We run car parks where fixed chargers cannot be put at every bay.
We want a mobile charging robot: a self-driving battery with an arm that plugs itself into a parked electric car.

1. Volume is 100 machines a year. Works cost is at most 60,000 euros each.
2. It stores 61 kWh and delivers up to 60 kW DC, at 200 to 1,000 V and up to 120 A. The gun is GB/T 20234.3 and takes up to 140 N to plug in.
3. It recharges at our 750 V DC posts, through an inlet of the same standard.
4. It plugs in by itself at ports 800 to 1,100 mm above the ground, up to 200 mm out from the machine's side.
5. The arm ends in an ISO 9409-1-50-4-M6 face and carries 10 kg besides gun and camera.
6. The body, without the arm, fits in 1,750 x 950 x 1,800 mm high. The whole machine weighs under 1,250 kg.
7. It drives at 0.4 m/s or more, also sideways, and climbs and holds on 8 % ramps. Nothing beneath it comes lower than 20 mm above the floor, even over bumps.
8. It works outdoors: IP54, -10 to 45 °C.
9. People walk around it. It must stop for them, and have a stop button. Anything fixed on the roof takes a 150 N sideways push.
10. Two people can free a dead machine and push it away without opening it.
11. The battery comes out in portions. Our lift table carries 150 kg.
12. Customers read prices on a screen with at least 25 inches visible.
13. The maker builds metal frames and special machines in batches of ten. There is no money for steel plastics moulds, and two fitters build each machine.

## Design

**What the brief asks in forces**

At 1,100 kg each wheel carries 1,100 x 9.81 / 4 = 2.7 kN. An 8 % ramp with 3 % rolling drag asks 10.8 kN x 0.11 = 1.19 kN. The gun pushes with 140 N about a metre up, and the arm holds 10 kg at full stretch.

**Where the battery, the power and the arm go**

1. **Four packs of three modules.** A 16-cell module of 51.2 V and 100 Ah weighs 34 kg. Twelve in series give 614 V and 61.4 kWh. Three packs of four would start at 136 kg of modules; a 12 kg cooling plate and a 4 kg case floor take that past the table's 150 kg. Three modules make 102 kg, and I estimate 131 kg for the finished pack. Fully charged, 192 cells x 3.65 V = 701 V, so the 750 V posts charge them directly.

2. **Converters below, packs above.** Two 30 kW converters, the 48 V converter and the chiller stand in a ventilated belly under a 10 mm deck. The deck keeps that air away from the packs. With 4 % loss, the charging converters put 2.4 kW into the air. Four fans blow in and four blow out; at half their free flow, 600 m³/h, that warms the air by about 12 K, and the chiller's heat comes on top.

3. **The arm hangs from a boom.** The lowest, farthest port puts the wrist 560 mm out from the centreline and 936 mm high, with the gun 136 mm below it. An arm standing upright on the roof has its shoulder near 1,600 mm. That is 869 mm from the wrist, and two 390 mm links with their side offset reach 789 mm. A fixed boom with its axis at 1,402 mm carries the arm level, with the shoulder over the cabinet's front end. The distance drops to 729 mm.

**Moving 1,100 kg sideways**

4. **Four steered, driven wheels.** Two driven wheels with castors cannot go sideways. Roller wheels can, but their small rollers do not suit grit. Each wheel here steers ±90° and has a 290 mm solid tyre. The ramp asks 1.19 kN x 0.145 m / 4 = 43 N m per wheel; the 400 W drive with its 50 to 1 gearbox sustains 57.

5. **Steering.** Turning a braked wheel that stands 61 mm off its axis asks about 0.7 x 2.7 kN x 67 mm = 127 N m. A servo with 50 to 1, then 24 and 72 teeth, sustains 150 and peaks at 300. Two taper bearings carry the post, which is hollow for the wheel's lead.

6. **Springs that stay still while docking.** Two coils per wheel are squeezed 18 mm at 79 N/mm each, 2.85 kN together. That is just above the average wheel load, so an evenly loaded cabinet rests on its stops while the arm works. Over bumps a wheel has 15 mm of travel.

**An arm built from one joint in three sizes**

7. **Joints.** Six bought robot joints would strain the cost aim. I buy hollow 120 to 1 strain-wave reducers, frameless motors, brakes and encoders, and turn the parts between them. My estimate of the weight torque at full stretch, with the extra 10 kg, still has to be tested:

| Joint | Weight, N m | Sustained / peak, N m | Motor x 120 x 0.65, N m |
|---|---|---|---|
| Base | 188 | 216 / 333 | 226 |
| Shoulder | 184 | 216 / 333 | 226 |
| Elbow | 87 | 108 / 157 | 133 |
| Forearm roll | 27 | 39 / 54 | 39 |
| Wrist pitch | 10 | 39 / 54 | 39 |
| Flange roll | 3 | 39 / 54 | 39 |

   Plugging in adds 140 N x 0.92 m = 129 N m at the shoulder and 74 at the elbow. Weight acts downward and the push acts level, so they add as squares: about 225 and 114 N m, both under the peaks. The base sees about as much as the shoulder, the forearm roll about 34 N m. The gun's axis crosses the flange's axis, so the push does not twist the last joint.

8. **Links and boom.** The links are A356 sand castings with 4.5 mm walls. Patterns suit 100 sets a year, while milling hollow, curved links from solid would waste most of the metal. The boom is cast too, 148 mm across with 6 mm walls. Arm, tool and load are about 44 kg at 1.4 m from its stand, or 0.6 kN m. Its four M12 screws, 78 mm to either side of the middle, see about 0.6 / (4 x 0.078) = 1.9 kN each.

9. **Cables.** The 30 mm charging cable cannot pass through the joints' tubes, which are 15 mm inside at most. It leaves the boom by a slot and hangs in loops between straps. One supply and bus cable runs inside, from drive board to drive board.

**Skin, people and rescue**

10. Side and end panels are 2 mm aluminium. The roof halves are vacuum-formed ABS, which needs no steel mould. A 32 inch display stands behind one side, where the fascia leaves about 28 inches of it visible.

11. Two 270° safety scanners stand on diagonal corners and a lidar on a mast. Scanners, stop button and service disconnect go to a safety controller. A release key and a 24 V rescue socket sit in the rear window, reached from outside.

**How the pieces are made**

- Deck (S355), belly, bulkheads and brackets (S235): laser cut, folded where needed, tapped. Posts and rails: sawn, the posts also drilled.
- Skin panels: 5052, laser cut and bent. Skirts: ABS, milled from plate.
- Arm links and boom: sand cast, then milled at seats and holes.
- Joint rings, cups, shafts and steering posts: turned. Gears: C45, hobbed and hardened.
- Cooling plates: milled 6061, with a bent copper tube in a groove.
- Joint caps and scanner brackets: printed PA12.
- Bought: cells, converters, switchgear, motors, reducers, bearings, tyres, sensors, gun and inlet.

**Order of building and service**

1. Weld and coat the frame; slide in the belly units and close the sides with their fans.
2. Bolt on the boom, then the two bulkheads with their controls.
3. Lift each corner module into the deck; add gear and servo.
4. Slide the packs in from the service side. Screw on the coolant manifolds, whose ports close themselves.
5. Lay and test the cables; fit panels, skirts, roof, mast and wheels.
6. Build each joint drive on the bench, screw it into its casting, and join the links from the boom outward. Fit the tool and outer cables.

A pack comes out by the same way once the mast's head, both roof halves, the service side, the packs' leads and the manifolds are off. The roof has to go first because it covers the side panel's upper screws.

**Check against the brief**

1. Cost: not costed, so the 60,000 euros are not shown; quotes and working hours have to be added up before release. Shared joint construction, castings, formed roof and printed caps serve it.
2. 61 kWh, 60 kW, 200 to 1,000 V, 120 A: met by the ratings of cells and converters. Plugging with 140 N: met on torque.
3. Recharging at 750 V: met. Inlet and gun are both of the GB/T 20234.3 pattern. The packs' fuses are rated 1,000 V, because 700 V ones fall short of the full 701 V and leave no margin for a fault.
4. Reach: met on distance, 729 of 789 mm at the worst port. Finding the port, and the clearance of arm and hanging cables past the cabinet's corner, are to be tested.
5. 10 kg on the ISO face: to be tested; the estimated weight torques stay below the sustained ones. At 2,000 rpm the large reducers bear only 137 N m for their full life, the elbow's 67 and the forearm roll's 24, so long work at full stretch shortens it. By how much, over a day's real moves, has to be worked out.
6. Body: met, about 1,550 x 850 x 1,585 mm over scanner brackets and lidar. Mass: met, about 1,100 kg. Folding the arm with its cables is to be tested; the shoulder overhangs the front.
7. Speed: met, 0.51 m/s. Sideways: met. Ramp: met, 43 of 57 N m; the brakes hold 125 N m per wheel. Clearance: met on new tyres, 29 mm under the wheel shrouds with the springs fully in, less a few millimetres of squash. Tyre wear eats into the rest, so the tyres must be changed before squash and wear together take 29 - 20 = 9 mm.
8. IP54, and full power at 45 °C: to be tested. Cold: met on heat. Cells below 0 °C must warm up before recharging, and a 1.2 kW heater in the chiller does that through the coolant. Four packs of 131 kg, at about 1 kJ/kg K, take 7.9 MJ from -10 to 5 °C. That is 1.8 hours, and more for what the cabinet loses meanwhile, which is to be tested. With the pump, the heater draws 26 A of its feed's 32. It runs from the packs, so in frost the controller keeps 4 kWh in hand for it.
9. Stopping for people: missed on touch and on the car's side, the rest to be tested. There is no force sensor at the gun; the arm feels contact through motor current and joint twist. The scanners take the torque off wheels and arm. While the arm moves, their fields reach past its sweep by as far as a person walks, at 1.6 m/s, before it halts. That halting time is to be measured. The fields see legs while a hand reaches ahead, so they go 1,200 - 0.4 x 450 = 1,020 mm farther still. On the car's side they end short of the car. Someone who leans over it, or steps round its corner, can come within the sweep unseen or be seen too late; there only the arm's feel of contact is left. A pressure-sensitive edge round the skirt must stop the wheels as well. It has to lie low, because the scanners look out about 450 mm up, over anyone lying there. It also has to stand out past the wheels' shrouds, which reach about 50 mm beyond the skirt's sides when turned sideways, and about 40 mm beyond its ends when straight. How it does both, and how far it must give while the wheels halt, has to be worked out. Stop button: met, one on the rear roof, 1.2 m up. Sideways push: met, 150 N x 455 mm = 68 N m gives 17 MPa in the mast, whose 6061-T6 yields near 240. At the boom's nose the push tilts the foot by 39 N m and twists it by 90. That adds 0.1 kN of pull and 0.2 kN of shear to each M12 screw's 1.9 kN, where class 8.8 bears about 49.
10. Rescue: missed on the push and on the gun's latch, the rest to be tested. The brakes lift from outside, but only while one person holds the key, and the push has to turn the gearboxes. On the level, drag alone asks 10.8 kN x 0.03 = 0.32 kN, too much for the one left pushing. The wheels also stand crossed while the robot charges, so that no push rolls it. The rescue supply must first steer them parallel, and a push bar that both can grip must carry a hold-to-release switch for the wheels' brakes alone, while the arm's stay on. How the bar is held to the frame, how its switch reaches the safety controller and how the steering alone gets torque have to be worked out. Whether that supply is strong enough, and whether two people can turn the gearboxes too, is to be tested. The gun may also still be latched in the car: its electric latch needs a release that works from outside on a dead machine.
11. Packs: met, about 131 kg.
12. Screen: met, about 28 inches visible.
13. Tooling: met, no steel plastics moulds. Building with two fitters: to be tested.

Two more points stay open. A corner loaded about a tenth above the average starts to sink on its springs; whether the stretched arm does this is to be tested, and if it does, the springs need more preload. The arm's travel limits are set by its controller, with no hard stops. A fault could swing it into someone or tear the charging cable, so each joint needs a fixed stop, set where that cable is still slack, that halts it from full speed under full load. That need is missed: the angles, and the blow that stop and reducer must bear, have to be worked out.

The model that follows has no pressure-sensitive edge, no push bar with its switch, no steering from the rescue supply, no outside release for the gun's latch and no joint stops yet. All of them must be made before its release.

design.py (build123d, millimetres) builds the pieces and their assembly, and ends with product, the parts list, where each made piece names the folder of its shop programs. Its other words: bodies: what moves as one, the first standing still; joins: how the copies of a body hold; joints: a tree, each at 0 in the pose drawn; stops: copies that meet at the end of a range; couples: gears, screws, belts and cables; rolls: how it runs on the floor; springs: their two ends; cables: drawn only; order: each copy with the way it comes from, and how far; show: about six seconds of the product at work; along: threaded on before the wire is fixed; yearly: how many are made in a year; spec: the ratings, loads, sizes and flows of such a product; drives: what moves each axis; tools: tool points with their payload. Part 1 of 5:

FILE: design.py
"""Mobile EV charging robot: a 61 kWh battery cabinet on four steered, driven wheels, with a six-axis arm on a fixed boom."""
import functools
import math
from collections import defaultdict
from itertools import accumulate
from types import SimpleNamespace

from build123d import *


POSE = {"base": 6, "shoulder": 8, "elbow": -59, "forearm roll": 83, "wrist pitch": 102, "flange roll": 18}
ALIGNED, PLUGGED = (21, -35, 25, -101, 108, 32), (20, -33, 38, -97, 109, 20)
ARM_RANGE = {"base": 175, "shoulder": 120, "elbow": 160, "forearm roll": 175, "wrist pitch": 175, "flange roll": 175}
INNER_LOCK, OUTER_LOCK, STEER_RANGE = 16, 13, 90

# Cabinet skin
SKIN_LOW, SKIN_TOP, HALF_W, HALF_L, CORNER_R = 425, 1132, 360, 712, 148
SIDE_LEAN, END_LEAN = 4, 5
PANEL_T, PANEL_BEND, PANEL_GAP, SEAM_FLAT = 2, 3, 2, 8
LOW_FLANGE, TOP_FLANGE, RELIEF, RELIEF_H = 48, 40, 4, 8
RISE = SKIN_TOP - SKIN_LOW
TOP_W, TOP_L = HALF_W - RISE * math.tan(math.radians(SIDE_LEAN)), HALF_L - RISE * math.tan(math.radians(END_LEAN))
SEAM_Y = HALF_L - CORNER_R - SEAM_FLAT
END_FLANGE_LOW, END_FLANGE_TOP, SIDE_FLANGE_LOW, SIDE_FLANGE_TOP = 190, 140, (370, 530), 470  # half widths
END_LOW_SCREWS = [(x, 34 - HALF_L) for x in (-150, 0, 150)]
END_TOP_SCREWS = [(x, 30 - TOP_L) for x in (-100, 100)]
SIDE_LOW_SCREWS = [(HALF_W - 38, y) for y in (-490, -430, 430, 490)]
SIDE_TOP_SCREWS = [(TOP_W - 30, y) for y in (-420, -140, 140, 420)]
# On the leaning faces, heights count up the slope from the skin's lower edge
STRIP_W, STRIP_LOW, STRIP_TOP = 14, 145, 544
WINDOW_W, WINDOW_H, WINDOW_MID, WINDOW_LAP, PANE_T = 270, 115, 620, 12, 3
PLATE_T, PLATE_IN, PLATE_END, PLATE_FOAM = 4, 5.5, 592, 5  # a steel plate hangs from the top plate behind each window
PLATE_SCREWS, PLATE_EARTH, LENS_SLOT = [(x, -PLATE_END - 10) for x in (-125, -40, 40, 125)], (-66, -32), (110, 18)
DISCONNECT_AT, DISCONNECT, DISCONNECT_PITCH, RELEASE_AT, RESCUE_AT = (91, 0), (46, 58, 56), (58, 76), (-104, 24), (-104, -24)  # beside the inlet
FASCIA_LOW_W, FASCIA_TOP_W, FASCIA_H, FASCIA_R, FASCIA_T, FASCIA_LAP = 346, 302, 655, 36, 3, 40
SCREEN_LOW_W, SCREEN_TOP_W, SCREEN_LOW, SCREEN_TOP, SCREEN_R = 316, 292, 255, 643, 26
DISPLAY_W, DISPLAY_H, DISPLAY_D = 700, 412, 32
DISPLAY_SCREWS = [(x, y) for x in (-362, 362) for y in (290, 560)]
LOCK_V, LOCK_D = 90, 19
LIGHT_W, LIGHT_H, LIGHT_SQUEEZE = 14, 18, 2  # the roof's rim seals on the band
SEAL_STEM, SEAL_HEAD, ROOF_FOAM = 2.6, 12, 1.5  # stem and head of the seam seals; foam stands at 1.5 times its gap
ROOF_TOP, ROOF_T, ROOF_R, ROOF_DRAFT = 1184, 4, 28, 10
ROOF_POSTS = {"front": [(x, y) for x in (-190, 190) for y in (-540, -170, 200)], "rear": [(x, y) for x in (-1, 1) for x, y in ((190 * x, 440), (110 * x, 580))]}
STOP_AT, STOP_D, AERIAL_AT, AERIAL_D = (190, 525), 22, (200, 100), 12
SCANNER_Z, BRACKET_OUT, BRACKET_W, BRACKET_H = 495, 122, 104, 56

# Skirt
CLEARANCE, SKIRT_LOW, SKIRT_T, BEVEL_W, BEVEL_ANGLE, TRIM_T = 98, 370, 25, 38, 30, 3
SKIRT_W, SKIRT_L = HALF_W - TRIM_T, HALF_L - TRIM_T
ARCH_TOP_Y, ARCH_LOW_Y = 410, 326
VENT_TOP_Y, VENT_LOW_Y, VENT_LOW, VENT_T, VENT_LAP, MAT_T = 345, 238, 140, 2, 20, 10
TRIM_W, TRIM_H, END_TRIM_H, TRIM_STEP_Y = 28, 17, 9.5, 538
SLOT_L, SLOT_W, SLOT_PITCH, SLOT_COUNT, SLOT_MID = 40, 9, (48, 19), (9, 13), 288
VENT_SCREWS = [(s * y, z) for s in (-1, 1) for y, z in ((236, 165), (322, 392))]
BUMPER_IN_W, BUMPER_IN_L, BUMPER_IN_R = 326, 668, 100

# Welded frame
DECK_T = 10
DECK_LOW = SKIN_LOW - DECK_T
BELLY_T, BELLY_LOW, BELLY_LOW_Y, BELLY_TOP_Y = 5, 102, 314, 400
BELLY_LUG, BELLY_LUG_T, BELLY_LUG_Z = 25, 10, (200, 370)
BELLY_W = SKIRT_W - SKIRT_T - BELLY_T
FAN, FAN_T, FAN_PITCH, FAN_Z, FAN_Y = 120, 38, 105, 280, (-195, -65, 65, 195)
TUBE, TUBE_WALL, TUBE_R, UPRIGHT_X, UPRIGHT_Y = 40, 4, 6, 245, 475
LID_T, LID_INSET = 6, 6
LID_TOP = SKIN_TOP - PANEL_T
RAIL_Y, RACK_X, RACK_Y = UPRIGHT_Y - TUBE / 2, UPRIGHT_X + TUBE / 2, UPRIGHT_Y + TUBE / 2
PEDESTAL_T, PEDESTAL_L, CABLE_WAY = 15, 250, 90
BULKHEAD_T, BULKHEAD_LOW, BULKHEAD_TOP, BULKHEAD_SCREW_Z = 4, 440, 1100, (600, 970)
RIVET_HOLE, RIVET_HEAD = 9, 1.5  # of the M6 rivet nuts in the uprights
BULKHEAD_Y, SIDE_WAY, HOSE_WAY = RACK_Y + RIVET_HEAD, RACK_X + 16, -RACK_X - 14
# The deck shuts the ventilated belly off from the packs. Leads pass it on the screen's side, hoses on the service side.
GLANDS = {16: (19, 23, 8, 10), 20: (25, 27, 9, 13), 25: (30, 30, 10, 17)}  # M x 1.5: spanner, height, thread, bore
COMMAND_Y, OUTPUT_Y, INPUT_Y, DRIVES_Y, STARTER_Y, CHILLER_Y, HOSE_Y = -312, (-275, -237), (-180, -142), (-98, -62), -26, 200, (-5, 70)
DECK_GLANDS = {16: [(SIDE_WAY, y) for y in (COMMAND_Y, STARTER_Y, CHILLER_Y)], 20: [(SIDE_WAY, y) for y in OUTPUT_Y + INPUT_Y + DRIVES_Y], 25: [(HOSE_WAY, y) for y in HOSE_Y]}
DRAIN_D, DECK_DRAINS, LEAK_AT = 16, [(-290, -435), (-290, 435)], (-322, 330)  # under the manifolds
BELLY_DRAINS, VALVE_D, VALVE_X, VALVE_Z = [(x, y) for x in (-280, 280) for y in (-280, 280)], 22, -190, 200  # the coolant is filled and drained from the rear arch
EARTH_Y, EARTH_PITCH, EARTH_SIDE, EARTH_V, EARTH_BOOM = 648, 36, (290, -470), 130, (100, 222)  # studs on the deck, up the panels, on the top plate
EARTH_BULKHEAD, EARTH_PACK, EARTH_UPRIGHT = (105, 620), (360, 28), UPRIGHT_Y + 10

# Battery packs: 4 x 3 modules of 16 cells, 614 V, 100 Ah
PACK_LEVELS = [SKIN_LOW + TUBE_WALL + 172 * k for k in range(4)]
PACK_L, PACK_H, COLD_T, TRAY_T, TRAY_BEND, EAR_Z = 896, 158, 10, 3, 3, (55, 115)
PACK_W = 2 * (RACK_X + RIVET_HEAD + TRAY_T)
COIL_D, COIL_PITCH, COIL_RUNS, COIL_X, COIL_Y, COIL_OUT = 8, 80, 10, 195, 320, 32
MANIFOLD, MANIFOLD_X, COIL_ENDS = 18, -299, (COIL_Y, COIL_Y - (COIL_RUNS - 1) * COIL_PITCH)
MANIFOLD_LUG, MANIFOLD_LUG_Y = 25, 16  # a lug beside each port is screwed to the edge of that pack's cold plate
CELL_W, CELL_T, CELL_H, CELLS, END_PLATE, MODULE_PITCH, MODULE_Y = 172, 48, 130, 16, 16, 173, -38
MODULE_L = CELLS * CELL_T + 2 * END_PLATE
MODULE_BOLTS = [(k * MODULE_PITCH, MODULE_Y + s * (MODULE_L - END_PLATE) / 2) for k in (-1, 0, 1) for s in (-1, 1)]
POLE_Y, POLE_H, LINK_T = (CELLS - 1) * CELL_T / 2, 5, 3
MONITOR, MONITOR_AT, MONITOR_HOLES = (150, 60), (20, 404), [(x, y) for x in (-69, 69) for y in (-24, 24)]
SOCKET_AT, SOCKET_D, SOCKET_PITCH = (404, 85), 44, 60
PACK_UNITS = [("Fire suppressor", 190, 404), ("Pack fuse", -130, 416)]
PACK_LID_T, PACK_LID_BEND, PACK_LID_LEG, PACK_LID_X, PACK_LID_Y = 2, 2, 24, (-130, 130), (-345, -115, 115, 345)
PACK_END_T, GASKET_T, GASKET_GAP, INSULATOR_T = 8, 3, 2, 1
FILLER_T, FILLER_INSET = 1, 2  # a module stands on its end plates; gap filler takes the cells' heat down to the tray
PACK_VENT_D, PACK_VENT_NECK, PACK_VENT_AT = 22, 10, (404, 100)  # in the wall across from the socket

# Bought cases: width, height, depth from the mounting face
UNITS = {"Charging converter": (437, 84, 300), "Motion converter": (437, 60, 240), "Chiller": (320, 300, 280), "Coolant tank": (120, 120, 220),
         "Coolant pump": (110, 76, 80), "Starter battery": (150, 66, 98), "Servo drive": (120, 160, 45), "Contactor": (62, 62, 62),
         "Two-pole contactor": (62, 62, 62), "Main fuse": (110, 40, 44), "Pack fuse": (110, 40, 44), "Current sensor": (90, 50, 56), "Insulation monitor": (100, 80, 40), "Energy meter": (100, 60, 62),
         "Precharge unit": (100, 60, 40), "Computer": (190, 130, 60), "Arm controller": (190, 130, 70), "Control converter": (120, 90, 45), "Fire suppressor": (60, 50, 60),
         "Output fuse": (110, 40, 44), "Safety controller": (110, 90, 45), "Leak sensor": (30, 20, 14)}
FOOT, FOOT_T = 14, 3
BELLY_UNITS = [("Charging converter", 0, -255), ("Charging converter", 0, -160), ("Motion converter", 0, -76), ("Chiller", 100, 130),
               ("Coolant tank", -190, 225), ("Coolant pump", -190, 110), ("Starter battery", -190, 10)]
DRIVE_UNITS = [("Servo drive", 0, 530), ("Servo drive", 0, 720)]
FRONT_UNITS = [*DRIVE_UNITS, *(("Contactor", x, 915) for x in (-165, 55)), *(("Two-pole contactor", x, 915) for x in (-55, 165)), ("Current sensor", -150, 1045),
               ("Main fuse", 0, 1045), ("Insulation monitor", 150, 1045), ("Precharge unit", -150, 815), ("Energy meter", 150, 815), ("Output fuse", 150, 715)]
REAR_UNITS = [*DRIVE_UNITS, ("Computer", -115, 885), ("Arm controller", 115, 885), ("Control converter", 145, 1040), ("Safety controller", -150, 750)]
SAFETY, SAFETY_AT, SAFETY_HOLES = (140, 100), (-150, 1040), [(x, y) for x in (-64, 64) for y in (-44, 44)] + [(-16, 10), (20, 10)]
SAFETY_PLUGS = {"supply": (61, -12), "computer": (40, -42), "arm": (12, -42), "rear drive": (-12, -42), "chiller": (-38, -42), "front drive": (44, 42), "coils": (20, 42),
                "front bar": (0, 42), "top light": (-20, 42), "controller": (-62, 16), "lamp 1": (44, 26), "lamp 2": (0, 26), "rear bar": (0, 0), "key 1": (-62, -16), "key 2": (20, -12)}
MONITOR_PLUGS, MONITOR_BUS = [(x, -18) for x in (-45, 0, 45)], (-45, 20)
INLET_D, INLET_PITCH, BOARD_T, BOARD_POST = 72, 76, 1.6, 10

# Corner modules; x counts outward from the steering axis
STEER_X, STEER_Y = 250, 585
TYRE_D, TYRE_W, RIM_D, WHEEL_IN, RIM_WEB, HUB_PCD, HUB_PILOT, CAP_PCD, CAP_RIM = 290, 82, 180, 20, 12, 76, 50, 150, 5
AXLE_Z, HUB_X, TYRE_GRIP = TYRE_D / 2, 72, 0.5
TREAD_W, TREAD_DEEP, TREAD_PITCH = 4, 4, 14
CROWN_D, CROWN_LOW, CROWN_TOP = 210, 315, 360
SHROUD = [(105, CROWN_LOW), (165, 150), (106, 44)]  # half outline: y, z
SHROUD_IN, SHROUD_OUT, SHROUD_T, SHROUD_DRAFT, SHROUD_R = -112, 8, 3, 4, 22
SHROUD_SCREWS, STAY_T = [(y, z) for y in (-30, 30) for z in (83.5, 298)], 3
ROD_X, ROD_Y, ROD_D, ROD_IN, BUMP_D, TRAVEL = -30, 72, 25, 30, 33, 15
SLIDER, BUSH_D, BUSH_L, BUSH_FLANGE, BUSH_RIM = (50, 190, 110), 28, 21.5, 35, 1.5
SLIDER_LOW, SLIDER_TOP = AXLE_Z - SLIDER[2] / 2, AXLE_Z + SLIDER[2] / 2
TIE_T, TIE_TOP = 10, SLIDER_LOW - BUSH_RIM
SPRING_D, SPRING_WIRE, SPRING_COILS, SPRING_FREE = 52, 8, 6, 133  # preloaded to just over the wheel's load, so that the cabinet stands firm while it docks
HUB_MOTOR_D, HUB_GEAR_D, HUB_FLANGE_T, HUB_PITCH = 80, 112, 10, 88
POST_D, POST_BORE, POST_FLANGE, POST_PCD, POST_SEAL, POST_HEADS = 50, 22, 100, 80, 60, 10
TAPER_D, TAPER_W, TAPER_LOW, TAPER_HIGH, SEAL_W, SHIM_T = 80, 20, 386, 462, 8, 1
KING_D, KING_FLANGE, KING_PCD, KING_LOW = 96, 132, 114, 376
GEAR_M, GEAR_Z, PINION_Z, GEAR_W, GEAR_PCD, BACKLASH = 2, 72, 24, 20, 36, 0.15
GEAR_LOW, MESH = TAPER_HIGH + TAPER_W + 4, GEAR_M * (GEAR_Z + PINION_Z) / 2
SERVO_SHAFT, SERVO_PILOT, SERVO_PCD, MOUNT_T, MOUNT_LOW = 20, 48, 70, 8, 525
PILLAR_D, PILLAR_SPIGOT, PILLAR_SHORT, WASHER_T = 20, 12, 2, 4  # spigots in deck and mount hold the gears' centre distance
WHEEL_LEAD_D, GROMMET_L, GROMMET_SQUEEZE = 8, 16, 2
PILLARS = [(-MESH + 4, -56), (-MESH + 4, 56), (-MESH - 56, 0)]

# Boom and mast
BOOM_Y, BOOM_Z, BOOM_REACH, BOOM_WALL = 368, 1402, 600, 6
BOOM_D, BOOM_HEEL, BOOM_FLARE = 148, 10, (505, 560)
BOOM_SEAM = 488  # the flared nose is turned and welded on
BOOM_DROP = BOOM_Z - LID_TOP - PEDESTAL_T
BOOM_FOOT_D, BOOM_FOOT_T, BOOM_PCD, BOOM_DOWEL_X = 250, 18, 220, 105
BOOM_DOWEL_SLOT = (10, 8)  # one dowel places the foot, the other only turns it
LAMP_X, LAMP_BARREL, LAMP_HALF, LAMP_D, LAMP_CAP, LAMP_DEEP = 22, 134, 84, 112, 72, 6
LAMP_LEAD_D, LAMP_LEAD_Z = 7, -44
EXIT_X, EXIT_L, EXIT_W, BOOT_LAP, BOOT_LIP = 430, 102, 54, 5, 3
GUN_CABLE, CAMERA_CABLE, ARM_CABLE = 30, 14, 12
EXIT_WAYS = {GUN_CABLE: ((EXIT_X - 80, 14, -9), (EXIT_X + 55, 108, -9)), CAMERA_CABLE: ((EXIT_X - 66, 14, 15), (EXIT_X + 69, 108, 15)), ARM_CABLE: ((EXIT_X - 88, 10, 15), (EXIT_X + 2, 100, 15))}
BOOM_SCREWS, BOOM_SPOT = [(175, 72, 0), (14, 82, -122)], 12  # on each flank; they close the vents of the casting's core
STAND_R, STAND_NECK, STAND_SPREAD = 80, 47, 32
MAST_Y, MAST_D, MAST_WALL, MAST_HEAD, LIDAR_Z, LIDAR_D, LIDAR_H = 535, 46, 3, 1432, 1483, 100, 102
MAST_FOOT, MAST_PCD, MAST_LEAD_X, MAST_LEAD_D = 80, 68, 10.5, 9
MAST_JOIN = SimpleNamespace(outer=MAST_D, plug_l=25, radial=4, radials=2)

# Arm joints. z runs along the axis to the output, from the seat of the reducer's flange.
WALL, CUP_FLANGE, CUP_WALL, RING_W, FIT = 4.5, 4, 2.5, 8, 0.05
RATIO, CAP_CORD, CAP_GROOVE, CAP_WALL, CAP_BOSS, CAP_WASHER = 120, 1.5, 1.15, 3, 12, 0.5
LEAD_IN, LEAD_IN_ANGLE = 1.5, 20  # of each housing's mouth, for the O-ring, ISO 3601-2
DOWEL_PLAY = 1  # along the radial slot of a joint ring's second dowel
RACE_ROOM = 0.5  # behind the tail bearing, whose outer ring is bonded where the rotor shaft puts it
TUBE_HUB_T, TUBE_HUB_L, TUBE_HUB_STOP = 4, 16, 2  # the cable tube's hub sits in the reducer's output
POST_ANGLES, BRAKE_ANGLES = (90, 210, 330), (30, 150, 270)
CORE_INSETS = (5, 11)  # from the drive board's edge to the supply's cores, in and out
LARGE = SimpleNamespace(name="large", shaft=25, bore=19, bearing=("6805", 37, 7), tube=18, tube_wall=1.5, bush=(20, 20), way=28, brake=62, brake_t=16, brake_pcd=54, brake_nm=2.5,
                        post=30, post_r=36, board=82, ring=42, track=32, core=2.5, core_hole=3, core_pitch=7.2)
SMALL = SimpleNamespace(name="small", shaft=17, bore=13, bearing=("6803", 26, 5), tube=12, tube_wall=1, bush=(14, 10), way=20, brake=44, brake_t=11, brake_pcd=37, brake_nm=0.6,
                        post=25, post_r=26.5, board=62, ring=30, track=22, core=1.5, core_hole=2.15, core_pitch=6)


def joint_size(**sizes):
    j = SimpleNamespace(**sizes)
    j.mouth = j.flange_t + j.screw + 7
    j.top = j.mouth + RING_W
    j.cup = j.body + 2 * CUP_WALL
    j.seat_low = -CUP_FLANGE - 2 * j.screw - 2
    j.input = -j.depth - 6
    j.stack_top = -j.depth - j.room[0]
    j.stack_low = j.stack_top - j.stack
    j.floor_top = j.stack_low - j.room[1]
    j.back = j.floor_top + 6
    j.floor = j.floor_top - j.tail.bearing[2] - 2
    j.brake_end = j.floor - j.tail.brake_t
    j.board = j.floor - j.tail.post
    j.web = j.face + j.out_screw + 3
    j.lead_r = (j.stator + j.gap_d) / 4
    j.hub, j.dowel, j.dowel_l = j.bore + 12, j.out_screw + 1, 2 * (j.web - j.face)
    j.dowel_angles = (0, 180 - 360 / j.out_screws)  # uneven, so that the ring goes on one way only
    return j


# torque, N m: the most that the reducer sustains, the peak that the controller allows, and what the reducer bears at 2000 rpm for its full life.
# Through gearing that passes 65 %, the motor gives the first all day.
J32 = joint_size(name="32", tail=LARGE, outer=140, flange=130, flange_t=10, pcd=120, screw=5, screws=12, body=104, depth=30, face=26, out_d=88, out_pcd=68, out_screw=5, out_screws=8,
                 in_d=54, in_pcd=44, in_screw=4, bore=34, stator=100, stack=18, room=(8, 7), winding=6, gap_d=75, rotor_bore=62, poles=28, plug=128, plug_l=18, radial=5, radials=8,
                 rear=122, seam=108, round=50, hatch=100, torque=(216, 333, 137), motor_nm=2.9, grams=(2300, 750, 380, 560, 205))
J25 = joint_size(name="25", tail=LARGE, outer=120, flange=110, flange_t=9, pcd=102, screw=4, screws=12, body=88, depth=27, face=24, out_d=76, out_pcd=57, out_screw=4, out_screws=8,
                 in_d=44, in_pcd=36, in_screw=3, bore=28, stator=85, stack=16, room=(8, 7), winding=5.5, gap_d=63, rotor_bore=51, poles=20, plug=108, plug_l=18, radial=5, radials=8,
                 rear=117, seam=109, round=28, hatch=92, torque=(108, 157, 67), motor_nm=1.7, grams=(1350, 420, 200, 372, 141))
J17 = joint_size(name="17", tail=SMALL, outer=90, flange=80, flange_t=7, pcd=74, screw=3, screws=8, body=62, depth=19, face=20, out_d=52, out_pcd=40, out_screw=3, out_screws=6,
                 in_d=31, in_pcd=25, in_screw=3, bore=17, stator=60, stack=10, room=(10, 8), winding=4.5, gap_d=43, rotor_bore=33, poles=20, plug=80, plug_l=15, radial=4, radials=6,
                 rear=96, seam=80, round=16, hatch=80, torque=(39, 54, 24), motor_nm=0.5, grams=(520, 180, 100, 138, 54))
J17_FOREARM = SimpleNamespace(**{**vars(J17), "outer": 98, "plug": 88})
BASE_JOIN = SimpleNamespace(outer=182, plug=168, plug_l=22, radial=6, radials=8)
ARM_JOIN = SimpleNamespace(outer=122, plug=110, plug_l=18, radial=5, radials=8)

# Arm links. Each starts at the face of its socket. Rows: x, z of the lower edge, x, z of the upper edge, half width.
BASE_SEAT, SHOULDER_A, UPPER_ARM, ROOT_L, FOREARM, WRIST_A, HAND_A, FLANGE_H = 199, 239, 390, 215, 390, 101, 100, 40
SHOULDER_SEAT, ELBOW_SEAT, WRIST_SEAT, HAND_SEAT, FOREARM_Z = 34, 53, 24, -1, 36
ROOT_Z, ELBOW_A = -SHOULDER_SEAT - J32.top, UPPER_ARM - ROOT_L - RING_W
FOREARM_SEAT = FOREARM - WRIST_A - J17.top
ROOT_HUB, FOREARM_HUB = (88, 52), (86, 42)  # height, edge radius
PLUG_X, PLUG_THREAD, PLUG_BOSS = 56, 20, 90
STRAP_W, STRAP_EYE, STRAPS = 16, 24, {"Base strap": (150, 70), "Shoulder strap": (112, 68), "Elbow strap": (86, 57)}  # place along the link, radius
EYED = ("Base strap", "Elbow strap")  # between these two the cables hang free, with slack for base and shoulder


def straight(*rows):
    return tuple((x, low, x, high, half) for x, low, high, half in rows)


TRUNK_ROWS = tuple((front, z, back, z, half) for z, front, back, half in ((4 - BOOM_DROP, 66, -66, 66), (-185, 66, -66, 66), (-145, 70, -64, 65), (-112, 84, -62, 64), (-88, 110, -60, 63), (-70, 150, -59, 62), (-45, 170, -58, 60), (-12, 172, -56, 58)))
BASE_ROWS = straight((0, -91, 91, 91), (26, -91, 91, 91), (70, -78, 78, 78), (125, -70, 70, 70), (170, -70, 70, 70), (BASE_SEAT + J32.mouth, -70, 70, 70))
SHOULDER_ROWS = straight((0, -70, 70, 70), (30, -70, 70, 70), (95, -68, 68, 68), (122, -68, 68, 68), (168, -68, 46, 66), (205, -66, 38, 63), (SHOULDER_A, -58, 34, 57))
ROOT_ROWS = ((0, 22, 0, 78, 52), (45, 16, 45, 80, 59), (74, 6, 85, 64, 60), (90, -32, 112, 44, 60), (106, -84, 138, 20, 60), (136, -118, 162, 3, 61),
             *straight((186, ROOT_Z - 61, ROOT_Z + 61, 61), (ROOT_L, ROOT_Z - 61, ROOT_Z + 61, 61)))
ELBOW_ROWS = straight((0, -61, 61, 61), (26, -61, 61, 61), (74, -57, 57, 57), (98, -55, 57, 57), (135, -46, 55, 55), (ELBOW_A, -38, 52, 48))
FOREARM_ROWS = straight((0, 22, 74, 44), (40, 16, 78, 50), (68, 6, 83, 52), (112, -12, 87, 52), (170, -15, 87, 51), (240, -13, 85, 49), (FOREARM_SEAT + J17.mouth, -13, 85, 49))
WRIST_ROWS = straight((0, -49, 49, 49), (22, -49, 49, 49), (52, -48, 35, 44), (76, -46, 27, 41), (WRIST_A, -40, 24, 36))
HAND_ROWS = straight((0, -45, 45, 45), (15, -45, 45, 45), (26, -46, 42, 44), (38, -52, 29, 43), (54, -63, 10, 41), (75, -71, 1, 40), (HAND_A, -69, -2, 35))

# Tool; x runs along the gun, z out of the flange
TOOL_PCD, TOOL_PILOT, TOOL_DOWEL = 50, 31.5, 6  # ISO 9409-1-50-4-M6
TOOL_T, GUN_Z, GUN_COLLAR, GUN_NOSE, GUN_TIP, GUN_SIDE = 10, 72, 140, 176, 218, 42
GUN_ROWS = ((GUN_COLLAR, 32, GUN_COLLAR, 112, 39), (100, 26, 112, 120, 39), (52, 34, 88, 132, 37), (20, 84, 68, 156, 32), (-8, 138, 22, 180, 24))
GUN_SCREWS = [(x, z) for x in (78, 118) for z in (55, 90)]
CHEEK_X, CHEEK_H, CHEEK_T, PAD_T, CHEEK_FOOT = (55, 140), 128, 12, 4, (72, 123)
CAMERA, CAMERA_PITCH = (42, 100, 32), 20

SIDE = Plane((HALF_W, 0, SKIN_LOW), (0, 1, 0), (math.cos(math.radians(SIDE_LEAN)), 0, math.sin(math.radians(SIDE_LEAN))))
END = Plane((0, -HALF_L, SKIN_LOW), (1, 0, 0), (0, -math.cos(math.radians(END_LEAN)), math.sin(math.radians(END_LEAN))))
UP, DOWN = (Align.CENTER, Align.CENTER, Align.MIN), (Align.CENTER, Align.CENTER, Align.MAX)
CLEAR = {3: 3.4, 4: 4.5, 5: 5.5, 6: 6.6, 8: 9, 10: 11, 12: 13.5}
PITCH = {3: 0.5, 4: 0.7, 5: 0.8, 6: 1, 8: 1.25, 10: 1.5, 12: 1.75}
CAP_HEAD = {3: (5.5, 2.5), 4: (7, 3), 5: (8.5, 4), 6: (10, 5), 8: (13, 6), 10: (16, 8), 12: (18, 10)}  # across, key
SUNK_HEAD, SUNK, CLINCH_HOLE = 2.24, 0.5, 6.4


# ---------------------------------------------------------------- sketches and features
def outline(points, plane=Plane.XY):
    """A face through corners (u, v), or (u, v, radius)."""
    if sum(a[0] * b[1] - a[1] * b[0] for a, b in zip(points, [*points[1:], points[0]])) < 0:
        points = points[::-1]
    face = Face(Wire.make_polygon([(p[0], p[1], 0) for p in points]))
    for radius in sorted({p[2] for p in points if len(p) > 2}):
        corners = [p[:2] for p in points if p[2:] == (radius,)]
        face = face.fillet_2d(radius, [v for v in face.vertices() if any(math.dist((v.X, v.Y), c) < 1e-6 for c in corners)])
    return plane * face


def section(points):
    """The half section (r, z) of a round piece."""
    return outline(points, Plane.XZ)


def ring(inner, outer, low, high):
    return section([(inner / 2, low), (outer / 2, low), (outer / 2, high), (inner / 2, high)])


def both_sides(half):
    """An outline from its right half."""
    return [*half, *((-p[0], *p[1:]) for p in half[::-1])]


def oblong(w, h, radius, plane=Plane.XY):
    return outline(both_sides([(w / 2, -h / 2, radius), (w / 2, h / 2, radius)]), plane)


def bent(points, t, radius, plane):
    """The section of a bent sheet: points follow one face, and the metal lies on their left."""
    p = [Vector(*q) for q in points]
    ways = [(b - a).normalized() for a, b in zip(p, p[1:])]
    near, far = [], []
    for q, a, b in zip(p, [ways[0], *ways], [*ways, ways[-1]]):
        o, turn = q + Vector(-a.Y - b.Y, a.X + b.X) * (t / (1 + a.dot(b))), a.cross(b).Z
        radii = ((radius + t,), (radius,)) if turn > 1e-6 else ((radius,), (radius + t,)) if turn < -1e-6 else ((), ())
        near.append((q.X, q.Y, *radii[0]))
        far.append((o.X, o.Y, *radii[1]))
    return outline(near + far[::-1], plane)


def circle_of(pcd, angles):
    """Places on a bolt circle: at these angles, or so many evenly, half a step off the x axis."""
    angles = [(k + 0.5) * 360 / angles for k in range(angles)] if isinstance(angles, int) else angles
    return [(pcd / 2 * math.cos(math.radians(a)), pcd / 2 * math.sin(math.radians(a))) for a in angles]


def level(z):
    return Plane.XY.offset(z)


def holes(points, d, depth, plane):
    """Holes that go from the plane into the piece."""
    with Locations(*(Location(plane) * Pos(*p) for p in points)):
        Cylinder(d / 2, depth, align=DOWN, mode=Mode.SUBTRACT)


def sunk_holes(seats, d, depth):
    """Countersunk holes for ISO 10642 screws whose heads lie at these seats."""
    top, cone = d * SUNK_HEAD / 2, (d * SUNK_HEAD - CLEAR[d]) / 2
    cutter = Solid.revolve(section([(0, 1.2), (top + 1.2, 1.2), (CLEAR[d] / 2, -cone), (CLEAR[d] / 2, -depth), (0, -depth)]), 360, Axis.Z)
    add([seat * cutter for seat in seats], mode=Mode.SUBTRACT)


def radial_seats(s, z, skip=()):
    """Seats of the screws round a socket on the z axis."""
    angles = [(k + 0.5) * 360 / s.radials for k in range(s.radials) if k not in skip]
    return [Rot(0, 0, a) * Pos(s.outer / 2 - SUNK, 0, z) * Rot(0, 90, 0) for a in angles]


def even(rows):
    """Rows at even steps, on curves that pass through the given ones and never overshoot them."""
    steps = [(math.dist(a[:2], b[:2]) + math.dist(a[2:4], b[2:4])) / 2 for a, b in zip(rows, rows[1:])]
    rates = [[(v - u) / h for u, v in zip(a, b)] for a, b, h in zip(rows, rows[1:], steps)]
    slopes = [rates[0], *([2 * p * q / (p + q) if p * q > 0 else 0 for p, q in zip(a, b)] for a, b in zip(rates, rates[1:])), rates[-1]]
    marks, count, out = [0, *accumulate(steps)], min(max(round(sum(steps) / 14), 14), 40), []
    for i in range(count):
        s = i * marks[-1] / (count - 1)
        k = max(n for n in range(len(steps)) if marks[n] <= s)
        t, h = (s - marks[k]) / steps[k], steps[k]
        out.append([(1 + 2 * t) * (1 - t) ** 2 * a + t * (1 - t) ** 2 * h * p + t * t * (3 - 2 * t) * b + t * t * (t - 1) * h * q for a, b, p, q in zip(rows[k], rows[k + 1], slopes[k], slopes[k + 1])])
    return out


def ovals(rows, wall=0.0):
    """The oval sections of a limb, or of the room inside its wall."""
    rows, faces = even(rows), []
    for k, row in enumerate(rows):
        a, b = rows[max(k - 1, 0)], rows[min(k + 1, len(rows) - 1)]
        low, high = Vector(row[0], 0, row[1]), Vector(row[2], 0, row[3])
        across = (high - low).normalized()
        lean = [Vector(b[i] - a[i], 0, b[i + 1] - a[i + 1]).normalized().cross(across).length for i in (0, 2)]
        lean = lean if 0 < k < len(rows) - 1 else (1, 1)
        low, high = low + across * (wall / lean[0]), high - across * (wall / lean[1])
        points = [(low + high) / 2 + (high - low) * (u / 2) + Vector(0, v * (row[4] - wall), 0) for u, v in circle_of(2, 20)]
        faces.append(Face(Wire([Edge.make_spline(points, periodic=True, parameters=list(range(21)))])))
    return faces


# ---------------------------------------------------------------- arm castings
ALONG = Rot(0, 90, 0)  # lays a joint's z along a link's x
LINKS = {
    "Arm base": SimpleNamespace(rows=BASE_ROWS, hub=None, sockets=[(BASE_JOIN, ALONG, ())], joint=(J32, Pos(BASE_SEAT, 0, 0) * ALONG), barrel=False),
    "Shoulder housing": SimpleNamespace(rows=SHOULDER_ROWS, hub=None, sockets=[(J32, ALONG, ())], joint=(J32, Pos(SHOULDER_A, 0, SHOULDER_SEAT)), barrel=True, blend=12),
    "Upper arm root": SimpleNamespace(rows=ROOT_ROWS, hub=ROOT_HUB, sockets=[(J32, Location(), (0, 7)), (ARM_JOIN, Pos(ROOT_L, 0, ROOT_Z) * Rot(0, -90, 0), ())], joint=None, barrel=False, blend=12),
    "Elbow housing": SimpleNamespace(rows=ELBOW_ROWS, hub=None, sockets=[(ARM_JOIN, ALONG, ())], joint=(J25, Pos(ELBOW_A, 0, ELBOW_SEAT)), barrel=True, blend=12),
    "Forearm": SimpleNamespace(rows=FOREARM_ROWS, hub=FOREARM_HUB, sockets=[(J25, Location(), (0, 7))], joint=(J17_FOREARM, Pos(FOREARM_SEAT, 0, FOREARM_Z) * ALONG), barrel=False, blend=16),
    "Wrist housing": SimpleNamespace(rows=WRIST_ROWS, hub=None, sockets=[(J17_FOREARM, ALONG, ())], joint=(J17, Pos(WRIST_A, 0, WRIST_SEAT)), barrel=True, blend=10),
    "Hand housing": SimpleNamespace(rows=HAND_ROWS, hub=None, sockets=[(J17, ALONG, ())], joint=(J17, Pos(HAND_A, 0, HAND_SEAT)), barrel=True, blend=10),
}
BOOM_SOCKET = Pos(BOOM_REACH, 0, 0) * Rot(0, -90, 0)


def barrel(j, inset=0.0):
    """Half section of a joint's barrel, from its rounded back to its mouth."""
    return section([(0, inset - j.rear), (j.outer / 2 - inset, inset - j.rear, j.round - inset), (j.outer / 2 - inset, j.mouth), (0, j.mouth)])


def dome(s, hub, inset=0.0):
    return section([(0, 0), (s.outer / 2 - inset, 0), (s.outer / 2 - inset, hub[0] - inset, hub[1] - inset), (0, hub[0] - inset)])


def creases(body):
    """The edges along which a lofted neck meets a round body."""
    neck = next(f for f in body.faces() if f.geom_type == GeomType.BSPLINE)
    return [e for f in body.faces() if f.geom_type in (GeomType.CYLINDER, GeomType.TORUS, GeomType.REVOLUTION) for e in f.edges() if e in neck.edges()]


@functools.cache
def link_skin(name):
    """The outer body of a link."""
    link = LINKS[name]
    with BuildPart() as skin:
        loft(ovals(link.rows))
        if link.barrel or link.hub:
            at = link.joint[1] if link.barrel else Location()
            revolve(at * (barrel(link.joint[0]) if link.barrel else dome(link.sockets[0][0], link.hub)), Axis(at.position, (0, 0, 1)))
            fillet(creases(skin.part), link.blend)
        if link.barrel:
            j = link.joint[0]
            revolve(at * ring(0, j.outer + 4, -j.rear - 1, -j.seam), Axis.Z.located(at), mode=Mode.SUBTRACT)
        if name == "Arm base":  # boss of the supply plug
            with Locations((PLUG_X, 0, 0)):
                Cone(22, 17, PLUG_BOSS, align=UP)
    return skin.part


@functools.cache
def link_room(name, stock=0.0):
    """The hollow of a link, less the stock that is left on its seats as cast."""
    link = LINKS[name]
    with BuildPart() as room:
        loft(ovals(link.rows, WALL))
        if link.hub:
            revolve(dome(link.sockets[0][0], link.hub, WALL), Axis.Z)
        if link.joint:
            j, at = link.joint
            axis = Axis.Z.located(at)
            if link.barrel:
                revolve(at * barrel(j, WALL), axis)
                revolve(at * ring(0, j.outer + 4, -j.rear, 5 - j.seam), axis, mode=Mode.SUBTRACT)
                revolve(at * ring(0, j.hatch - 2 * stock, -j.seam - 5, -j.seam + 8), axis)
            revolve(at * ring(0, j.outer + (0 if link.barrel else 20), j.seat_low, j.mouth + 60), axis, mode=Mode.SUBTRACT)
            bore, pilot = j.flange / 2 + 0.5 - stock, (j.cup + FIT) / 2 - stock
            revolve(at * section([(0, j.seat_low - 2), (pilot, j.seat_low - 2), (pilot, stock - CUP_FLANGE), (bore, stock - CUP_FLANGE), (bore, j.mouth + 5), (0, j.mouth + 5)]), axis)
        for s, at, skip in link.sockets:
            revolve(at * ring(0, s.outer + (0 if skip else 20), -1, s.plug_l + 1), Axis.Z.located(at), mode=Mode.SUBTRACT)
            revolve(at * ring(0, s.plug + FIT - 2 * stock, -5, s.plug_l + 2), Axis.Z.located(at))
    return room.part


def make_link(name):
    link = LINKS[name]
    with BuildPart() as casting:
        add(link_skin(name))
        add(link_room(name), mode=Mode.SUBTRACT)
        for s, at, skip in link.sockets:
            sunk_holes([at * seat for seat in radial_seats(s, s.plug_l / 2, skip)], s.radial, (s.outer - s.plug) / 2 + 1)
        if link.joint:
            j, at = link.joint
            holes(circle_of(j.pcd, j.screws), j.screw, -CUP_FLANGE - j.seat_low, Plane(at).offset(-CUP_FLANGE))
            bore, flare = j.flange / 2 + 0.5, LEAD_IN * math.tan(math.radians(LEAD_IN_ANGLE))
            revolve(at * section([(0, j.mouth - LEAD_IN), (bore, j.mouth - LEAD_IN), (bore + flare, j.mouth), (0, j.mouth)]), Axis.Z.located(at), mode=Mode.SUBTRACT)
        if name == "Arm base":
            holes([(PLUG_X, 0)], PLUG_THREAD, 30, level(PLUG_BOSS))
    return casting.part


def stand(inset):
    """Sections of the flared stand under the boom's lamps."""
    rows = [(-BOOM_DROP, STAND_R, 0), (-235, STAND_R, 0), (-215, STAND_R, 0), (-170, 68, 6), (-125, 52, 14), (-80, STAND_NECK, 20), (-30, STAND_NECK, LAMP_X)]
    draft = math.tan(math.radians(1.2))
    halves = [(r - inset, r + STAND_SPREAD - inset, Plane(Pos(x, 0, z))) for z, r, x in rows]
    return [outline(both_sides([(r - draft * y, -y, r - 4), (r, 0), (r - draft * y, y, r - 4)]), plane) for r, y, plane in halves]


def boom_tube(inset):
    """Half section of the boom's tube, from its round heel to the nose."""
    r, back, end = BOOM_D / 2 - inset, BOOM_HEEL - BOOM_D / 2 + inset, BOOM_SEAM + inset
    return outline([(back, 0), (back, r, r - 8), (end, r), (end, 0)], Plane.XZ)


def lamp_barrel(inset, end):
    r, half = LAMP_BARREL / 2 - inset, LAMP_HALF - end
    return outline([(0, -half), (r - 3, -half, 5), (r, 0), (r - 3, half, 5), (0, half)], Plane(Pos(LAMP_X, 0, 0)))


@functools.cache
def boom_skin():
    with BuildPart() as skin:
        revolve(boom_tube(0), Axis.X)
        loft(ovals(TRUNK_ROWS))
        loft(stand(0))
        revolve(lamp_barrel(0, 0), Axis((LAMP_X, 0, 0), (0, 1, 0)))
        revolve(section([(0, -BOOM_DROP), (BOOM_FOOT_D / 2, -BOOM_DROP), (BOOM_FOOT_D / 2, BOOM_FOOT_T - BOOM_DROP - 5), (STAND_R - 10, BOOM_FOOT_T - BOOM_DROP + 3), (0, BOOM_FOOT_T - BOOM_DROP + 3)]), Axis.Z)
    return skin.part


@functools.cache
def boom_room():
    with BuildPart() as room:
        revolve(boom_tube(BOOM_WALL), Axis.X)
        loft(ovals(TRUNK_ROWS, BOOM_WALL))
        loft(stand(BOOM_WALL))
        revolve(lamp_barrel(BOOM_WALL, BOOM_WALL + LAMP_DEEP), Axis((LAMP_X, 0, 0), (0, 1, 0)))
        split(bisect_by=level(BOOM_FOOT_T - BOOM_DROP - 6))
        revolve(ring(0, CABLE_WAY + 20, -BOOM_DROP - 5, BOOM_FOOT_T - BOOM_DROP), Axis.Z)
    return room.part


def boom_seats():
    return [Pos(x, side * y, z) * Rot(-90 * side, 0, 0) for side in (1, -1) for x, y, z in BOOM_SCREWS]


def make_boom():
    foot = Plane((0, 0, -BOOM_DROP), (1, 0, 0), (0, 0, -1))
    with BuildPart() as boom:
        add(boom_skin())
        add(boom_room(), mode=Mode.SUBTRACT)
        for face in (Plane.XZ, Plane.XZ.reverse()):
            holes([(LAMP_X, 0)], LAMP_D + 0.2, LAMP_DEEP, face.offset(LAMP_HALF))
            holes([(0, 0)], LAMP_LEAD_D, 16, Plane(face.offset(LAMP_HALF).origin + (LAMP_X, 0, LAMP_LEAD_Z), z_dir=face.z_dir))
        for seat in boom_seats():
            holes([(0, 0)], BOOM_SPOT, 5, Plane(seat).offset(5))
            holes([(0, 0)], 4, 8, Plane(seat))
        with BuildSketch(Plane.XZ.offset(-LAMP_HALF)):
            with Locations((EXIT_X, 0)):
                SlotOverall(EXIT_L, EXIT_W)
        extrude(amount=40, mode=Mode.SUBTRACT)
        holes(circle_of(BOOM_PCD, 4), 12, BOOM_FOOT_T, foot)
        holes([(-BOOM_DOWEL_X, 0)], 8, BOOM_FOOT_T, foot)
        with BuildSketch(foot):
            with Locations((BOOM_DOWEL_X, 0)):
                SlotOverall(*BOOM_DOWEL_SLOT)
        extrude(amount=-BOOM_FOOT_T, mode=Mode.SUBTRACT)
    return boom.part


def make_cable_boot():
    """Fills the boom's slot and grips the three cables that leave by it; its lip lies on the boom."""
    side = Plane.XZ.offset(-LAMP_HALF)
    with BuildPart() as boot:
        with BuildSketch(side):
            with Locations((EXIT_X, 0)):
                SlotOverall(EXIT_L + 2 * BOOT_LAP, EXIT_W + 2 * BOOT_LAP)
        extrude(amount=40)
        revolve(ALONG * ring(0, BOOM_D, 0, BOOM_REACH), Axis.X, mode=Mode.SUBTRACT)
        with BuildSketch(side):
            with Locations((EXIT_X, 0)):
                SlotOverall(EXIT_L, EXIT_W)
        extrude(amount=40)
        revolve(ALONG * ring(BOOM_D - 2 * BOOM_WALL - 2, BOOM_D + 2 * BOOT_LIP, 0, BOOM_REACH), Axis.X, mode=Mode.INTERSECT)
        for d, (inner, outer) in EXIT_WAYS.items():
            holes([(0, 0)], d, math.dist(inner, outer), Plane(outer, z_dir=Vector(outer) - Vector(inner)))
    return boot.part


def make_boom_nose():
    """z runs from the socket's mouth to the weld."""
    s, r, long, deep = BASE_JOIN, BOOM_D / 2, BOOM_REACH - BOOM_SEAM, BASE_JOIN.plug_l + 2
    with BuildPart() as nose:
        revolve(section([((s.plug + FIT) / 2, 0), (s.outer / 2, 0), (s.outer / 2, BOOM_REACH - BOOM_FLARE[1], 80), (r, BOOM_REACH - BOOM_FLARE[0], 100), (r, long), (r - BOOM_WALL, long),
                         (r - BOOM_WALL, BOOM_REACH - BOOM_FLARE[0]), (s.plug / 2 - 2, deep + 14), (s.plug / 2 - 2, deep), ((s.plug + FIT) / 2, deep)]), Axis.Z)
        sunk_holes(radial_seats(s, s.plug_l / 2), s.radial, 8)
    return nose.part


def make_lamp_ring():
    with BuildPart() as lens:
        revolve(section([(LAMP_CAP / 2 + 0.1, 3), (LAMP_D / 2 - 4, 3), (LAMP_D / 2 - 4, 0), (LAMP_D / 2, 0), (LAMP_D / 2, 9, 2), (LAMP_CAP / 2 + 0.1, 9)]), Axis.Z)
    return lens.part


def make_lamp_cap():
    with BuildPart() as cap:
        revolve(section([(0, 0), (LAMP_CAP / 2, 0), (LAMP_CAP / 2, 9), (LAMP_CAP / 4, 12, 60), (0, 12)]), Axis.Z)
    return cap.part


def make_led_ring():
    with BuildPart() as board:
        revolve(ring(LAMP_CAP + 6, LAMP_D - 12, 0, 1), Axis.Z)
        with PolarLocations((LAMP_CAP + LAMP_D - 6) / 4, 16):
            Box(5, 5, 2.5, align=UP)
    return board.part


def make_mast_foot():
    with BuildPart() as foot:
        revolve(section([(15, 0), (MAST_FOOT / 2, 0), (MAST_FOOT / 2, 8), (MAST_D / 2 + 4, 8), (MAST_D / 2 + 4, 44), (MAST_D / 2 + 0.15, 44), (MAST_D / 2 + 0.15, 5), (15, 5)]), Axis.Z)
        holes(circle_of(MAST_PCD, 4), CLEAR[5], 8, level(8))
    return foot.part


def make_mast():
    with BuildPart() as tube:
        revolve(ring(MAST_D - 2 * MAST_WALL, MAST_D, 0, MAST_HEAD - LID_TOP - 5), Axis.Z)
        sunk_holes(radial_seats(MAST_JOIN, MAST_HEAD - LID_TOP - 5 - MAST_JOIN.plug_l / 2), MAST_JOIN.radial, MAST_WALL + 1)
    return tube.part


def make_mast_head():
    top, spigot = LIDAR_Z - MAST_HEAD, MAST_D / 2 - MAST_WALL - 0.25
    with BuildPart() as head:
        revolve(section([(16, -MAST_JOIN.plug_l), (spigot, -MAST_JOIN.plug_l), (spigot, 0), (MAST_D / 2, 0), (LIDAR_D / 2, top - 10), (LIDAR_D / 2, top), (CLEAR[6] / 2, top), (CLEAR[6] / 2, top - 8), (16, top - 8)]), Axis.Z)
        holes([(MAST_LEAD_X, 0)], MAST_LEAD_D, 8, level(top))
        for seat in radial_seats(MAST_JOIN, -MAST_JOIN.plug_l / 2):
            holes([(0, 0)], MAST_JOIN.radial, 9, Plane(seat))
    return head.part


def make_lidar():
    with BuildPart() as case:
        revolve(section([(0, 0), (LIDAR_D / 2, 0, 3), (LIDAR_D / 2, 22), (35, 22), (35, LIDAR_H - 12), (LIDAR_D / 2, LIDAR_H - 12), (LIDAR_D / 2, LIDAR_H, 4), (0, LIDAR_H)]), Axis.Z)
        holes([(0, 0)], 6, 12, Plane.XY.reverse())
    return case.part


def make_lidar_window():
    with BuildPart() as window:
        revolve(ring(LIDAR_D - 6, LIDAR_D - 1, 22, LIDAR_H - 12), Axis.Z)
    return window.part


# ---------------------------------------------------------------- joints
def make_reducer_housing(j):
    with BuildPart() as case:
        revolve(section([(j.bore / 2 + 4.4, -j.depth), (j.body / 2 - 1, -j.depth), (j.body / 2, 1 - j.depth), (j.body / 2, 0), (j.flange / 2, 0), (j.flange / 2, j.flange_t), (j.body / 2, j.flange_t),
                         (j.body / 2, j.face - 3), (j.out_d / 2 + 0.1, j.face - 3), (j.out_d / 2 + 0.1, 2), (j.bore / 2 + 4.4, 2)]), Axis.Z)
        holes(circle_of(j.pcd, j.screws), CLEAR[j.screw], j.flange_t, level(j.flange_t))
    return case.part


def make_reducer_output(j):
    with BuildPart() as disc:
        revolve(ring(j.bore + 8.8, j.out_d, 2.1, j.face), Axis.Z)
        chamfer(disc.edges().group_by(Axis.Z)[-1], 0.5)
        holes([(0, 0)], j.hub, TUBE_HUB_T, level(j.face))
        holes(circle_of(j.out_pcd, j.out_screws), j.out_screw, 2.5 * j.out_screw, level(j.face))
        holes(circle_of(j.out_pcd, j.dowel_angles), j.dowel, j.dowel_l / 2 + 1, level(j.face))
    return disc.part


def make_wave_generator(j):
    with BuildPart() as shaft:
        revolve(section([(j.bore / 2, j.input), (j.in_d / 2 - 0.5, j.input), (j.in_d / 2, j.input + 0.5), (j.in_d / 2, -j.depth - 0.2), (j.bore / 2 + 4.3, -j.depth - 0.2), (j.bore / 2 + 4.3, j.face - TUBE_HUB_T - 1), (j.bore / 2, j.face - TUBE_HUB_T - 1)]), Axis.Z)
        holes(circle_of(j.in_pcd, 4), j.in_screw, 5.6, level(j.input).reverse())
    return shaft.part


def make_stator(j):
    outer, inner = j.stator / 2 - 2.5, j.gap_d / 2 + 1
    with BuildPart() as stator:
        revolve(ring(j.gap_d, j.stator, j.stack_low, j.stack_top), Axis.Z)
        revolve(section([(inner, j.stack_low - j.winding, 2), (outer, j.stack_low - j.winding, 2), (outer, j.stack_top + j.winding, 2), (inner, j.stack_top + j.winding, 2)]), Axis.Z)
    return stator.part


def make_rotor(j):
    with BuildPart() as rotor:
        revolve(ring(j.rotor_bore, j.gap_d - 1.2, j.stack_low - 2, j.stack_top + 2), Axis.Z)
        with Locations((0, 0, j.stack_low - 2)), PolarLocations(j.gap_d / 2, j.poles):
            Box(5, 0.6, j.stack + 4, align=UP, mode=Mode.SUBTRACT)  # between the magnets
    return rotor.part


def make_rotor_shaft(j):
    t, back, end, collar = j.tail, j.back, j.brake_end - 5, j.rotor_bore / 2 + 2.5
    seat, pilot = j.rotor_bore / 2 - 0.02, j.in_d / 2 + 0.015
    with BuildPart() as shaft:
        revolve(section([(t.bore / 2, end + t.bush[1]), (t.bush[0] / 2, end + t.bush[1]), (t.bush[0] / 2, end), (t.shaft / 2 - 0.5, end), (t.shaft / 2, end + 0.5), (t.shaft / 2, j.floor_top), (t.shaft / 2 + 1, j.floor_top), (t.shaft / 2 + 1, back), (seat - 0.4, back), (seat, back + 0.4),
                         (seat, j.stack_top + 2), (collar, j.stack_top + 2), (collar, j.input + 3), (pilot + 0.4, j.input + 3), (pilot, j.input + 2.6), (pilot, j.input), (t.bore / 2, j.input)]), Axis.Z)
        holes(circle_of(j.in_pcd, 4), CLEAR[j.in_screw], j.input - back, level(j.input))
    return shaft.part


def make_motor_cup(j):
    t, pilot, seat = j.tail, (j.body + FIT) / 2, (j.stator + FIT) / 2
    race = t.bearing[1] / 2 + 0.012  # H7, with retaining compound
    with BuildPart() as cup:
        revolve(section([(race - 1.5, j.floor), (j.cup / 2 - 1, j.floor), (j.cup / 2, j.floor + 1), (j.cup / 2, -CUP_FLANGE), (j.flange / 2, -CUP_FLANGE), (j.flange / 2, 0), (pilot + 0.5, 0), (pilot, -0.5),
                         (pilot, -j.depth - 1), (seat, -j.depth - 4), (seat, j.stack_low), (seat - 1.5, j.stack_low), (seat - 1.5, j.floor_top), (race + 0.4, j.floor_top), (race, j.floor_top - 0.4),
                         (race, j.floor + 2 - RACE_ROOM), (race - 1.5, j.floor + 2 - RACE_ROOM)]), Axis.Z)
        holes(circle_of(j.pcd, j.screws), CLEAR[j.screw], CUP_FLANGE, Plane.XY)
        holes(circle_of(2 * t.post_r, POST_ANGLES) + circle_of(t.brake_pcd, BRAKE_ANGLES), 3, j.floor_top - j.floor, level(j.floor_top))
        holes([(j.lead_r, 0)], 5, j.floor_top - j.floor, level(j.floor_top))
    return cup.part


def plug_wall(s):
    return s.radial + 4

def make_joint_ring(j):
    spigot, plug, top, well = j.flange / 2 + 0.2, j.plug / 2, j.top + j.plug_l, j.plug / 2 - plug_wall(j)
    skirt, pilot, bore = j.body / 2 + 1, (j.out_d + FIT) / 2, j.tail.way / 2
    with BuildPart() as output:
        revolve(section([(bore, j.face), (pilot, j.face), (pilot, j.face - 2), (skirt, j.face - 2), (skirt, j.mouth - 6), (spigot - 0.5, j.mouth - 6), (spigot, j.mouth - 5.5),
                         (spigot, j.mouth - 4.3), (spigot - 1.4, j.mouth - 4.3), (spigot - 1.4, j.mouth - 1.7), (spigot, j.mouth - 1.7), (spigot, j.mouth + 0.5), (j.outer / 2, j.mouth + 0.5),
                         (j.outer / 2, j.top), (plug, j.top), (plug, top - 1), (plug - 1, top), (well, top), (well, j.web), (bore, j.web)]), Axis.Z)
        holes(circle_of(j.out_pcd, j.out_screws), CLEAR[j.out_screw], j.web - j.face, level(j.web))
        holes(circle_of(j.out_pcd, j.dowel_angles[:1]), j.dowel, j.web - j.face, level(j.web))
        with BuildSketch(level(j.face)):
            with PolarLocations(j.out_pcd / 2, 1, j.dowel_angles[1]):
                SlotOverall(j.dowel + DOWEL_PLAY, j.dowel)
        extrude(amount=j.web - j.face, mode=Mode.SUBTRACT)
        for seat in radial_seats(j, j.top + j.plug_l / 2):
            holes([(0, 0)], j.radial, j.outer / 2 - well + 1, Plane(seat))
    return output.part


def make_link_ring(s):
    plug, well, end = s.plug / 2 - 1.5 * FIT, s.plug / 2 - plug_wall(s), RING_W / 2 + s.plug_l
    half = [(s.outer / 2, RING_W / 2), (plug, RING_W / 2), (plug, end - 1), (plug - 1, end), (well, end)]
    with BuildPart() as coupling:
        revolve(section([*half, *((r, -z) for r, z in half[::-1])]), Axis.Z)
        for side in (-1, 1):
            for seat in radial_seats(s, side * (RING_W + s.plug_l) / 2):
                holes([(0, 0)], s.radial, s.outer / 2 - well + 1, Plane(seat))
    return coupling.part


def make_o_ring(j):
    with BuildPart() as seal:
        Torus(j.flange / 2 - 0.3, 1)
    return seal.part


def make_cap_seal(j):
    with BuildPart() as seal:
        Torus((j.hatch + CAP_CORD) / 2, CAP_CORD / 2)
    return seal.part


def make_cable_tube(j):
    with BuildPart() as tube:
        revolve(ring(j.tail.tube - 2 * j.tail.tube_wall, j.tail.tube, j.brake_end - 10, j.face - TUBE_HUB_STOP), Axis.Z)
    return tube.part


def make_tube_hub(j):
    t, rim, low = j.tail, j.hub / 2 - 0.02, j.face - TUBE_HUB_L
    bore, seat, boss = t.tube / 2 - t.tube_wall, t.tube / 2 + 0.025, t.tube / 2 + 2
    with BuildPart() as hub:
        revolve(section([(seat + 0.4, low), (boss, low), (boss, j.face - TUBE_HUB_T), (rim - 0.4, j.face - TUBE_HUB_T), (rim, j.face - TUBE_HUB_T + 0.4), (rim, j.face), (bore + 1, j.face), (bore, j.face - 1),
                         (bore, j.face - TUBE_HUB_STOP), (seat, j.face - TUBE_HUB_STOP), (seat, low + 0.4)]), Axis.Z)
    return hub.part


def make_tail_bush(t):
    """Centres the cable tube in the rotor shaft, beside the encoder's tracks."""
    with BuildPart() as bush:
        revolve(ring(t.tube + 0.08, t.bush[0], 0, t.bush[1]), Axis.Z)
    return bush.part


def make_bearing_inner(t):
    with BuildPart() as race:
        revolve(ring(t.shaft, t.shaft + 0.32 * (t.bearing[1] - t.shaft), 0, t.bearing[2]), Axis.Z)
    return race.part


def make_bearing_outer(t):
    with BuildPart() as race:
        revolve(ring(t.shaft + 0.32 * (t.bearing[1] - t.shaft) + 0.2, t.bearing[1], 0, t.bearing[2]), Axis.Z)
    return race.part


def make_brake(t):
    hub, disc = t.shaft / 2 + 3.3, t.brake_pcd / 2 - 3
    with BuildPart() as coil:
        revolve(section([(hub, 0), (t.brake / 2, 0), (t.brake / 2, t.brake_t), (hub, t.brake_t), (hub, 4.2), (disc, 4.2), (disc, 2), (hub, 2)]), Axis.Z)
        holes(circle_of(t.brake_pcd, BRAKE_ANGLES), CLEAR[3], t.brake_t, level(t.brake_t))
    return coil.part


def make_brake_disc(t):
    bore, hub, disc = t.shaft / 2 + 0.02, t.shaft / 2 + 3, t.brake_pcd / 2 - 3.4
    with BuildPart() as rotor:
        revolve(section([(bore, 0.5), (hub, 0.5), (hub, 2.1), (disc, 2.1), (disc, 4.1), (hub, 4.1), (hub, t.brake_t - 1), (bore, t.brake_t - 1)]), Axis.Z)
    return rotor.part


def make_motor_track(t):
    with BuildPart() as magnet:
        revolve(section([(t.shaft / 2 + 0.02, 1), (t.ring / 2, 1), (t.ring / 2, 10), (t.track / 2 + 0.5, 10), (t.track / 2 + 0.5, 5), (t.shaft / 2 + 0.02, 5)]), Axis.Z)
    return magnet.part


def make_output_track(t):
    with BuildPart() as magnet:
        revolve(ring(t.tube + 0.04, t.track - 1, 6, 10), Axis.Z)
    return magnet.part


def make_encoder_reader(t):
    with BuildPart() as reader:
        with Locations((-(t.ring + t.tube) / 4 - 1, 0, 11)):
            Box((t.ring - t.tube) / 2, 10, 3, align=UP)
    return reader.part


def make_drive_board(t):
    with BuildPart() as board:
        revolve(ring(t.tube + 4, t.board, 0, BOARD_T), Axis.Z)
        holes(circle_of(2 * t.post_r, POST_ANGLES), 3.2, BOARD_T, level(BOARD_T))
        holes([(t.board / 2 - inset, s * t.core_pitch / 2) for inset in CORE_INSETS for s in (-1, 1)], t.core_hole, BOARD_T, level(BOARD_T))
    return board.part


def cap_seats(j):
    return [Pos(x, y, j.board - BOARD_T - BOARD_POST - CAP_WALL) * Rot(180, 0, 0) for x, y in circle_of(2 * j.tail.post_r, POST_ANGLES)]


def make_joint_cap(j):
    post_end, posts = j.board - BOARD_T - BOARD_POST, circle_of(2 * j.tail.post_r, POST_ANGLES)
    with BuildPart() as hollow:
        revolve(barrel(j, CAP_WALL), Axis.Z)
        revolve(ring(0, j.hatch - 2 * CAP_WALL, -j.rear, 0), Axis.Z, mode=Mode.INTERSECT)
        holes(posts, CAP_BOSS, 20, level(post_end))
    with BuildPart() as cap:
        revolve(barrel(j), Axis.Z)
        split(bisect_by=level(-j.seam), keep=Keep.BOTTOM)
        revolve(ring(0, j.hatch - 0.5, -j.seam, 3 - j.seam), Axis.Z)
        revolve(ring(j.hatch - 0.5, j.hatch + 3.5, -j.seam - CAP_GROOVE, -j.seam), Axis.Z, mode=Mode.SUBTRACT)
        add(hollow.part, mode=Mode.SUBTRACT)
        holes(posts, CLEAR[3], 20, level(post_end))
        holes(posts, 7.5, 20, level(post_end - CAP_WALL))
    return cap.part


def make_strap(name):
    r = STRAPS[name][1]
    with BuildPart() as strap:
        with BuildSketch():
            Circle(r + 2)
            if name in EYED:
                with Locations((r + STRAP_EYE + 2, 0)):
                    Circle(STRAP_EYE + 2)
                    Circle(STRAP_EYE, mode=Mode.SUBTRACT)
            Circle(r, mode=Mode.SUBTRACT)
        extrude(amount=STRAP_W / 2, both=True)
    return strap.part
